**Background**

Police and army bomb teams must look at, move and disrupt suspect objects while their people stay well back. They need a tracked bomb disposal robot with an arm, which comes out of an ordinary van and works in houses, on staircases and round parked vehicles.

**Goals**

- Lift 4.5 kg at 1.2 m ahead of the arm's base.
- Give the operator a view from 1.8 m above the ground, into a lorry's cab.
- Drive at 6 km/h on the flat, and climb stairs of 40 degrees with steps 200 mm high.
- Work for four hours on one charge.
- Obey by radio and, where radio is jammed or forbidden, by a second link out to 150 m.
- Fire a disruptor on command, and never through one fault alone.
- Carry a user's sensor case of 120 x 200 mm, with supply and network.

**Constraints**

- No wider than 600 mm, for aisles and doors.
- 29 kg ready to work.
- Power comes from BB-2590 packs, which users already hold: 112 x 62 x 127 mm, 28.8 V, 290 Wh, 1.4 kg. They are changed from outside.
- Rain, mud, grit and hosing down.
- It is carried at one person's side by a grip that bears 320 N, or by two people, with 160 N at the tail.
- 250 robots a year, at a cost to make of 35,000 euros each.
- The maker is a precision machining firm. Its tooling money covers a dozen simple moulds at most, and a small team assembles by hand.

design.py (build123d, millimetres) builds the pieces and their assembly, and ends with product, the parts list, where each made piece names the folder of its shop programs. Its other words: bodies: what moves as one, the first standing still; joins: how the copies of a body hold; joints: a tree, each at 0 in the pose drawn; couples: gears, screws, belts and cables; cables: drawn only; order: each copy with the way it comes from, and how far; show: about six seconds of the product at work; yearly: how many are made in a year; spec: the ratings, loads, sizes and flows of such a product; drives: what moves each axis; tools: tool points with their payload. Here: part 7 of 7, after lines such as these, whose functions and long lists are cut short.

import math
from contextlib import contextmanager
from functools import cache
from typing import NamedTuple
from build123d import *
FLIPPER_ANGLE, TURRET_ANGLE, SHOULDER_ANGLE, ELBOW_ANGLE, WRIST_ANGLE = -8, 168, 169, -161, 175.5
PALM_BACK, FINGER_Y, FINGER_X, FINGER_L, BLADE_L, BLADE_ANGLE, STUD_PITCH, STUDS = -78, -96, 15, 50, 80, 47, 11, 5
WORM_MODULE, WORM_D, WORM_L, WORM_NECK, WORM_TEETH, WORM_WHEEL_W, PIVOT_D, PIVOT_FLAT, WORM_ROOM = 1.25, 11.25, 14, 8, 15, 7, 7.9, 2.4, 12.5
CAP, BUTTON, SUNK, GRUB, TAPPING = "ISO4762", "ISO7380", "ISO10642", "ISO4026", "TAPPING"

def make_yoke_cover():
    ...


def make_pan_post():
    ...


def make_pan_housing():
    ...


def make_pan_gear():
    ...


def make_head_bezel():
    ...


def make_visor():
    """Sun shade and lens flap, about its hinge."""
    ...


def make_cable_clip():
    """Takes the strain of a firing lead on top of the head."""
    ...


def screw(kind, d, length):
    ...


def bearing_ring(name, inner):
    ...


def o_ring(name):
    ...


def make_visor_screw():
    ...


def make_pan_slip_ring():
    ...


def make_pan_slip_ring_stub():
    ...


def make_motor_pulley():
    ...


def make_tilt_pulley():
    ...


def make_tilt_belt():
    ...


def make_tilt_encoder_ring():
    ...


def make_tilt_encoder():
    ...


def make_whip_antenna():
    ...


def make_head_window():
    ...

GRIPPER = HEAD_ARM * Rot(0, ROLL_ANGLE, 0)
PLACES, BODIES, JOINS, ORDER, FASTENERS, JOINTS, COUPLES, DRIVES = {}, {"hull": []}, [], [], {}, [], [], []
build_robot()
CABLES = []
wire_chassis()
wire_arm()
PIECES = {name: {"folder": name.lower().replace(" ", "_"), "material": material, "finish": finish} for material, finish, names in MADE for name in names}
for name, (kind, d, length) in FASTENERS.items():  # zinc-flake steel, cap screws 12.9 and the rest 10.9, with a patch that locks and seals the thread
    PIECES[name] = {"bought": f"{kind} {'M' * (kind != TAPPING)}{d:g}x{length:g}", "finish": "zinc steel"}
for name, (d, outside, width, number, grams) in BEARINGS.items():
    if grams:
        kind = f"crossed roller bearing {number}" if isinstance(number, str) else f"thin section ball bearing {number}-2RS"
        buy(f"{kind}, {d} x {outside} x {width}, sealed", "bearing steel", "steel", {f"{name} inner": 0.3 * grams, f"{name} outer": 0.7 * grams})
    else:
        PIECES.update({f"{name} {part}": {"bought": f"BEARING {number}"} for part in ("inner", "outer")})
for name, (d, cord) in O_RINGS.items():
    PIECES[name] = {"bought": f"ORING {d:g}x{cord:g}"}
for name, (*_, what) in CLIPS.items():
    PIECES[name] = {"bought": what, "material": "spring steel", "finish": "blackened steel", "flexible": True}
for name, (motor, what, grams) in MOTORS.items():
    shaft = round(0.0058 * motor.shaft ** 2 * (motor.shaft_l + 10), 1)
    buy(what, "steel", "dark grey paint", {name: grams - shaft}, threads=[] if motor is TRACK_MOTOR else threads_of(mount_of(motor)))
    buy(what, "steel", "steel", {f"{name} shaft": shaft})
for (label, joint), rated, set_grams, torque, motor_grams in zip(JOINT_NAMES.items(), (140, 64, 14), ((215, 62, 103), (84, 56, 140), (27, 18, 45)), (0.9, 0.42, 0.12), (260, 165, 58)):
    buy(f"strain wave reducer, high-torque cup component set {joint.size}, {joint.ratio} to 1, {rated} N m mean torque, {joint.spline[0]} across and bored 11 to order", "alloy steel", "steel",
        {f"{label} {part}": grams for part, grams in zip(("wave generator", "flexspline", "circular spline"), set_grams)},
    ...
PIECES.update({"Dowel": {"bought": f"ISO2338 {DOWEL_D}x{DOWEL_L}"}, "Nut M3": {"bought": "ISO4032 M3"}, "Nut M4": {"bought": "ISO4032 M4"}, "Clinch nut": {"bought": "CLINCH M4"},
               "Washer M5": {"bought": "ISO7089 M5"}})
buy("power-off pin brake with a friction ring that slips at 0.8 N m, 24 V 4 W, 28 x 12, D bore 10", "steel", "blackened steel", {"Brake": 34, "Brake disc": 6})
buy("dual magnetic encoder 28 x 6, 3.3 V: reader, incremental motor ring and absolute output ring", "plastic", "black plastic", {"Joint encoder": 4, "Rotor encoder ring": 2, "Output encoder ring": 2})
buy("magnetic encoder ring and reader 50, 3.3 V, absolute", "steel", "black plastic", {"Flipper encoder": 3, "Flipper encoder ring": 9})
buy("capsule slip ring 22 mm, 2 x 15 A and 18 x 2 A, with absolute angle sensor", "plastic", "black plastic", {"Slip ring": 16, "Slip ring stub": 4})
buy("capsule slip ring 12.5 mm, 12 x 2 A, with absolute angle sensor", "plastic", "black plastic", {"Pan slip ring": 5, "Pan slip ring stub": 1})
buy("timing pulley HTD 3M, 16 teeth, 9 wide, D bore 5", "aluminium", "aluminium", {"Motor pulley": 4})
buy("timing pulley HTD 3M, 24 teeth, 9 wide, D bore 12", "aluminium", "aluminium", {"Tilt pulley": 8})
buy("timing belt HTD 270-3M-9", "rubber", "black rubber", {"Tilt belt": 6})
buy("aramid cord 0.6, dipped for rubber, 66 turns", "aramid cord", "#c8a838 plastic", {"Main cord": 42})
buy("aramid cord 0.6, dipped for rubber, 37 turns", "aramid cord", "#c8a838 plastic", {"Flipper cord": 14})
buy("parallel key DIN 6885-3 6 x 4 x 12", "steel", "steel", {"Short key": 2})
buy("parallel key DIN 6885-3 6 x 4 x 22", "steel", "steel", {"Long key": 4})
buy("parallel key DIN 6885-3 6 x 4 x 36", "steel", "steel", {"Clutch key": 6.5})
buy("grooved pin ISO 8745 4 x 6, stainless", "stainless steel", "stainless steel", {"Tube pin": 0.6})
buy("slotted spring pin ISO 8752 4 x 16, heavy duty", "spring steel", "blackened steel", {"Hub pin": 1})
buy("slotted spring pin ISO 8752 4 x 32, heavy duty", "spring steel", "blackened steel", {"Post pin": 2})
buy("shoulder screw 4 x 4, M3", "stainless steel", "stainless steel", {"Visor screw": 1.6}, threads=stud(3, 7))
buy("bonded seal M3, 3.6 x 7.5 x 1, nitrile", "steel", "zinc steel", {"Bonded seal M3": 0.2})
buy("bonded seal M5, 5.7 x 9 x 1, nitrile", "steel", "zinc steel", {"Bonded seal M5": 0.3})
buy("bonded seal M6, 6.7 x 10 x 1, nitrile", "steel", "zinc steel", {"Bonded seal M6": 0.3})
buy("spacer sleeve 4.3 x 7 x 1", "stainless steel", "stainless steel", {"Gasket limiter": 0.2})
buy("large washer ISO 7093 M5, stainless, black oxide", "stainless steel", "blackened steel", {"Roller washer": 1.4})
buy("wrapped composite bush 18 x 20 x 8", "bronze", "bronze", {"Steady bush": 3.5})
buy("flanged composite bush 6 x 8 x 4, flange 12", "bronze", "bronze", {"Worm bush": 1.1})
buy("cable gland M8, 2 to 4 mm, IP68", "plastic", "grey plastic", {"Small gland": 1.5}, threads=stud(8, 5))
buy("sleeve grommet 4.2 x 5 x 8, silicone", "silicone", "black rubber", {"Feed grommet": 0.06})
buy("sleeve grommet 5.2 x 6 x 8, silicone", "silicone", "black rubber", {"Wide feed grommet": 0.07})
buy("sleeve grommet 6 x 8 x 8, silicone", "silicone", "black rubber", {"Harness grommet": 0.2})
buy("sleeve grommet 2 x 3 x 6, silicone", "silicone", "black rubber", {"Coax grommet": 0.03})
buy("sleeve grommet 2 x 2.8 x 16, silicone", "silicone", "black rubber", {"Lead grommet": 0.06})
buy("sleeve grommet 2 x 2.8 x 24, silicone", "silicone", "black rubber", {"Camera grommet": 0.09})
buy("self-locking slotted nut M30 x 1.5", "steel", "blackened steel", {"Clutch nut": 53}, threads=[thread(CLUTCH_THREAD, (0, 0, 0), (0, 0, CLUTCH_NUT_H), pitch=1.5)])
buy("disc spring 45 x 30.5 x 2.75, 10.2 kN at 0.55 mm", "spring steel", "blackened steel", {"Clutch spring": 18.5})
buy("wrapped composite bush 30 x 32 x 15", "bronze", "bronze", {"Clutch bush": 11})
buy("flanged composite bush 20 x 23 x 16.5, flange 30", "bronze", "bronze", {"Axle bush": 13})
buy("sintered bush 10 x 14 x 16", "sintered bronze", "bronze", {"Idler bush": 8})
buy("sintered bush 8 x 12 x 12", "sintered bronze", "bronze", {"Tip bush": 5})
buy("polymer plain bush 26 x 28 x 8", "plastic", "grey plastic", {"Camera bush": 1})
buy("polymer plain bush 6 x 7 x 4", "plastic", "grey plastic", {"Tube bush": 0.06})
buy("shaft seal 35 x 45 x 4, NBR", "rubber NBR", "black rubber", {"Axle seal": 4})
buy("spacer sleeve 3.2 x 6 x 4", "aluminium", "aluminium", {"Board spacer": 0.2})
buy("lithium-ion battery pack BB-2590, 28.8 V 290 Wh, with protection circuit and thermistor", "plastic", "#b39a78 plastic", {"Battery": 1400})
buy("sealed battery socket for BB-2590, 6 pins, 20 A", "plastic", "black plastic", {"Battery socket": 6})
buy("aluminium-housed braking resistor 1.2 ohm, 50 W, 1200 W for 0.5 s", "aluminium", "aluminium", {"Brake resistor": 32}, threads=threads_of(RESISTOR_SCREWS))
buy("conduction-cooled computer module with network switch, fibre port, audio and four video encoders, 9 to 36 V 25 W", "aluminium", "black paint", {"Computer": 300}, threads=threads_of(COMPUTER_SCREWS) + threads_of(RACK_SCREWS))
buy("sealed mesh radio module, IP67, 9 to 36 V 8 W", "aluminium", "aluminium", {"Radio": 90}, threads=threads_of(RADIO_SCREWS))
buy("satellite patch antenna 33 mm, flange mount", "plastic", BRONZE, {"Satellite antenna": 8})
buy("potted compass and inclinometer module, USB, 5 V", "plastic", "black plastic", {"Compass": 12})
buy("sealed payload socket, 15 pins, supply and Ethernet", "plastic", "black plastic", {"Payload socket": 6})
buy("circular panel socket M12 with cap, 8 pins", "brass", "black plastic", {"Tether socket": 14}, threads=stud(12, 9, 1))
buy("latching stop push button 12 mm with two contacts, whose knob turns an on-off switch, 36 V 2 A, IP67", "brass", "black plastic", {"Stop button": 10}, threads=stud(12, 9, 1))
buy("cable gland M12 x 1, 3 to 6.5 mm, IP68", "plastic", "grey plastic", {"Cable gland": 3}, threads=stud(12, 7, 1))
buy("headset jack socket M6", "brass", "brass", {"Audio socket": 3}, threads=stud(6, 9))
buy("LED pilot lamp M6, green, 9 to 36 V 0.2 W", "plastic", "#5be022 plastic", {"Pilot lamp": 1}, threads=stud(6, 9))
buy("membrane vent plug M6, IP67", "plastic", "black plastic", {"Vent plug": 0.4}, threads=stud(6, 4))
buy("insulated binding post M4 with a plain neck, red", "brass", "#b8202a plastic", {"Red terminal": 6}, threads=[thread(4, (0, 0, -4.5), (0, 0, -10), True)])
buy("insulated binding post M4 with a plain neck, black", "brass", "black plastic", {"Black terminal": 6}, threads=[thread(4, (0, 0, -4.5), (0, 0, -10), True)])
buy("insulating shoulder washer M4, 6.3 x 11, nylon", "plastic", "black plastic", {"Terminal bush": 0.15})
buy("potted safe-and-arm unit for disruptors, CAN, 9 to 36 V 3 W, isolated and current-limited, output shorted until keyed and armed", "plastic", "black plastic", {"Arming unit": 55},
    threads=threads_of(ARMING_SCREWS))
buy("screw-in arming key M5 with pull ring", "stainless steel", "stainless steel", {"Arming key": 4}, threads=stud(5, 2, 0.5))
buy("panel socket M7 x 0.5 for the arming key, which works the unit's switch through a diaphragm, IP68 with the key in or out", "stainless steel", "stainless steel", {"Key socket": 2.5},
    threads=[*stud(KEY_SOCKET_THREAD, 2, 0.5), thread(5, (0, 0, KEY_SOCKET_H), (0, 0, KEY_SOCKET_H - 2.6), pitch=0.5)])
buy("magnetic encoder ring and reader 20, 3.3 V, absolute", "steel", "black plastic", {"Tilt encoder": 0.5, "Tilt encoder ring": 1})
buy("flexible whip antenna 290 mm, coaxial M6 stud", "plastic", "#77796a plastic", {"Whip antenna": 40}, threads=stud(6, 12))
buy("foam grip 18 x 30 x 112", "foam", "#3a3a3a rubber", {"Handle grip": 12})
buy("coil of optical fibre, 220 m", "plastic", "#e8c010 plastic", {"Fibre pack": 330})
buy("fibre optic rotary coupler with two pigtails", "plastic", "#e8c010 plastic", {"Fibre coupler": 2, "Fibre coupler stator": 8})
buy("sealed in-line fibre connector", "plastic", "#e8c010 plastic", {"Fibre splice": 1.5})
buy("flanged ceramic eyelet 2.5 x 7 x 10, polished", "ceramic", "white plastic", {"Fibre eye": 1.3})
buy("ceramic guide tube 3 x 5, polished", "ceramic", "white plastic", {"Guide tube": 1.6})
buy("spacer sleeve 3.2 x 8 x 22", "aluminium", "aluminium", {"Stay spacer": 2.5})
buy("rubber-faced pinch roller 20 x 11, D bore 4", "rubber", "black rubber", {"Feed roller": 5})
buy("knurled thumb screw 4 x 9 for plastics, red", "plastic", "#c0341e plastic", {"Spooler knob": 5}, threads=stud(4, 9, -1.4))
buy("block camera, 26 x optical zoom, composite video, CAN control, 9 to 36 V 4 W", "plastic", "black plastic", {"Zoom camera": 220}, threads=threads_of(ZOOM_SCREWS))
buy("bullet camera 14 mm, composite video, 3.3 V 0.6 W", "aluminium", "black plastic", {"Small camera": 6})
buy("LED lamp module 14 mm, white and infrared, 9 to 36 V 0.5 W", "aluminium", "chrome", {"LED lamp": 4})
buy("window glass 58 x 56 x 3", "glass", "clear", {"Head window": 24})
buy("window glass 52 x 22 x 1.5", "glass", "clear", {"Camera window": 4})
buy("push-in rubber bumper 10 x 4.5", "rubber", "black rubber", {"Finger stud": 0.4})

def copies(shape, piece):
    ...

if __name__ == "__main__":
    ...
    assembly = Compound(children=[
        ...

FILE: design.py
        *copies(make_head_bezel(), "Head bezel"),  # Head bezel
        *copies(make_cable_clip(), "Cable clip"),  # Cable clip
        *copies(make_head_window(), "Head window"),  # Head window
        *copies(make_pan_post(), "Pan post"),  # Pan post
        *copies(bearing_ring("Pan bearing", True), "Pan bearing inner"),  # Pan bearing inner
        *copies(bearing_ring("Pan bearing", False), "Pan bearing outer"),  # Pan bearing outer
        *copies(make_pan_housing(), "Pan housing"),  # Pan housing
        *copies(make_pan_gear(), "Pan gear"),  # Pan gear
        *copies(make_pan_slip_ring(), "Pan slip ring"),  # Pan slip ring
        *copies(make_pan_slip_ring_stub(), "Pan slip ring stub"),  # Pan slip ring stub
        *copies(screw(CAP, 2.5, 6), "Cap screw M2.5x6"),  # Cap screw M2.5x6
        *copies(o_ring("Visor O ring"), "Visor O ring"),  # Visor O ring
        *copies(make_visor(), "Visor"),  # Visor
        *copies(make_visor_screw(), "Visor screw"),  # Visor screw
        *copies(make_tilt_encoder_ring(), "Tilt encoder ring"),  # Tilt encoder ring
        *copies(make_tilt_encoder(), "Tilt encoder"),  # Tilt encoder
        *copies(make_tilt_pulley(), "Tilt pulley"),  # Tilt pulley
        *copies(make_motor_pulley(), "Motor pulley"),  # Motor pulley
        *copies(make_tilt_belt(), "Tilt belt"),  # Tilt belt
        *copies(make_yoke_cover(), "Yoke cover"),  # Yoke cover
        *copies(make_whip_antenna(), "Whip antenna"),  # Whip antenna
    ])

product = {
    "name": "Tracked bomb disposal robot",
    "yearly": 250,
    "pieces": PIECES,
    "bodies": BODIES,
    # Glue is retaining compound on shafts and in seats, and a sealing adhesive elsewhere. Side plates, bearing carriers, tube ends, the palm and the arm's flat covers
    # are screwed down metal to metal on a flange sealant that holds nothing, and has no join here
    "joins": JOINS,
    "joints": JOINTS,
    "couples": COUPLES,
    "drives": DRIVES,
    "tools": [{"on": "Palm-1", "at": list((GRIPPER * Pos(0, FINGER_Y - FINGER_L - 40, -40)).position), "payload_kg": 4.5}],
    # Rails
    #   PACK   28.8 V, 35 A: four BB-2590 packs, each through its lead and an ideal diode on the power board.
    #   LOGIC  28.8 V, 8 A: from PACK through a transistor that the rear button's knob turns on and off. Fuses of 2 A lead to the computer, by the grey hose to radio
    #          and pilot lamp, and to each payload port.
    #   DRIVE  28.8 V, 35 A: from PACK through two relays in series, each with its coil on its own contact of the stop button; the second closes once the rail is charged.
    #          Stopped or off, all motors lose their supply and the brakes close. Cruising draws 8 A, the steepest stair 24 A, and all peaks 45 A for seconds.
    #          Fuses: 20 A each track, 8 A flippers, 8 A arm, 3 A turret, 3 A spooler. Motors and brakes get 24 V by pulse width, the tracks all of it at top speed.
    #          From 34.5 V (34.9 at most) a comparator switches the brake resistor in. It takes 990 W, more than a full stop returns, and keeps all rails under the loads' 36 V.
    #   3.3 V, 0.6 A: a converter on each driver board, for its controller, CAN transceiver, Hall sensors, encoders and small camera.
    # Drivers (each board takes DRIVE and CAN at "in"; those of the arm pass them on at "out")
    #   Servo board, three half-bridges, 14 A and 20 A peak at "motor"; Hall sensors, encoders and the brake's output at "sensor": left track, right track, flippers.
    #   Joint board, the same with low sockets, 6 A peak: shoulder, elbow 1, elbow 2. It passes two video leads on, and feeds the wrist through 3 A at "tool".
    #   Twin board, bridges of 2.7 A and 2 A with their encoders at "first" and "second"; two switched outputs, 3.3 V and two angle inputs at "lamps"; fuses of 2 A to "out" and 1 A to "lamps":
    #          turret with its brake and angle, camera tilt and that camera's lamps (under the deck); reel (on the spooler, potted);
    #          fibre feed, level wind and fibre encoder (in the feed head, potted, fed from the reel's board);
    #          gripper roll with its angle, fingers with their brake, gripper camera, the head tilt's brake and angle (wrist); head pan with its angle, tilt, lamps and the arming line (head).
    # Firing terminals: isolated from every rail and shorted by the safe-and-arm unit. It opens the short only with its key screwed in and the head board's arming line
    #          on, and then still waits for an order of its own.
    # Red harness: DRIVE and return on 0.75 mm2 with the CAN pair, from the turret's slip ring to elbow 2; 0.34 mm2 from there. It is drawn through the joints with its
    #          contacts crimped, and these are then pushed into their housings.
    # Blue leads: coaxial cores from the zoom camera (by the pan slip ring) and the gripper camera, over the joint boards' video sockets, and with the turret camera's through
    #          the turret's slip ring to the computer's encoders; Ethernet from the computer to each payload port and, in the grey hose with the headset's audio, to radio
    #          and tether socket. The computer also reads the compass and the fibre. Whips and satellite antenna go to the radio by coaxial leads.
    "cables": CABLES,
    "order": ORDER,
    "show": [
        {"move": {"flippers": 45, "shoulder": -50, "elbow 1": 30, "left track": 240, "right track": 240, "reel": -280, "level wind": 10, "fibre feed": 1980}, "seconds": 1.5},
        {"move": {"turret": -TURRET_ANGLE, "head pan": 180, "head tilt": 45, "camera tilt": -180}, "seconds": 1.5},
        {"move": {"shoulder": -105, "elbow 1": 62, "elbow 2": -35, "head tilt": 55}, "seconds": 1.5},
        {"move": {"grip": 80 * WORM_TEETH}, "seconds": 0.7},
        {"move": {"shoulder": -70, "elbow 1": 85, "elbow 2": -70, "gripper roll": 180, "head tilt": -20, "flippers": 100}, "seconds": 1.5}],
    "spec": {"grams": 29000, "size": [521, None, None], "volts": 28.8, "run_hours": 4,
             "loads": [{"on": "Palm-1", "newtons": 45, "way": [0, 0, -1]}, {"on": "Top handle-1", "newtons": 320, "way": [-1, 0, 0]}, {"on": "Rear handle-1", "newtons": 160, "way": [0, 0, 1]}]},
}
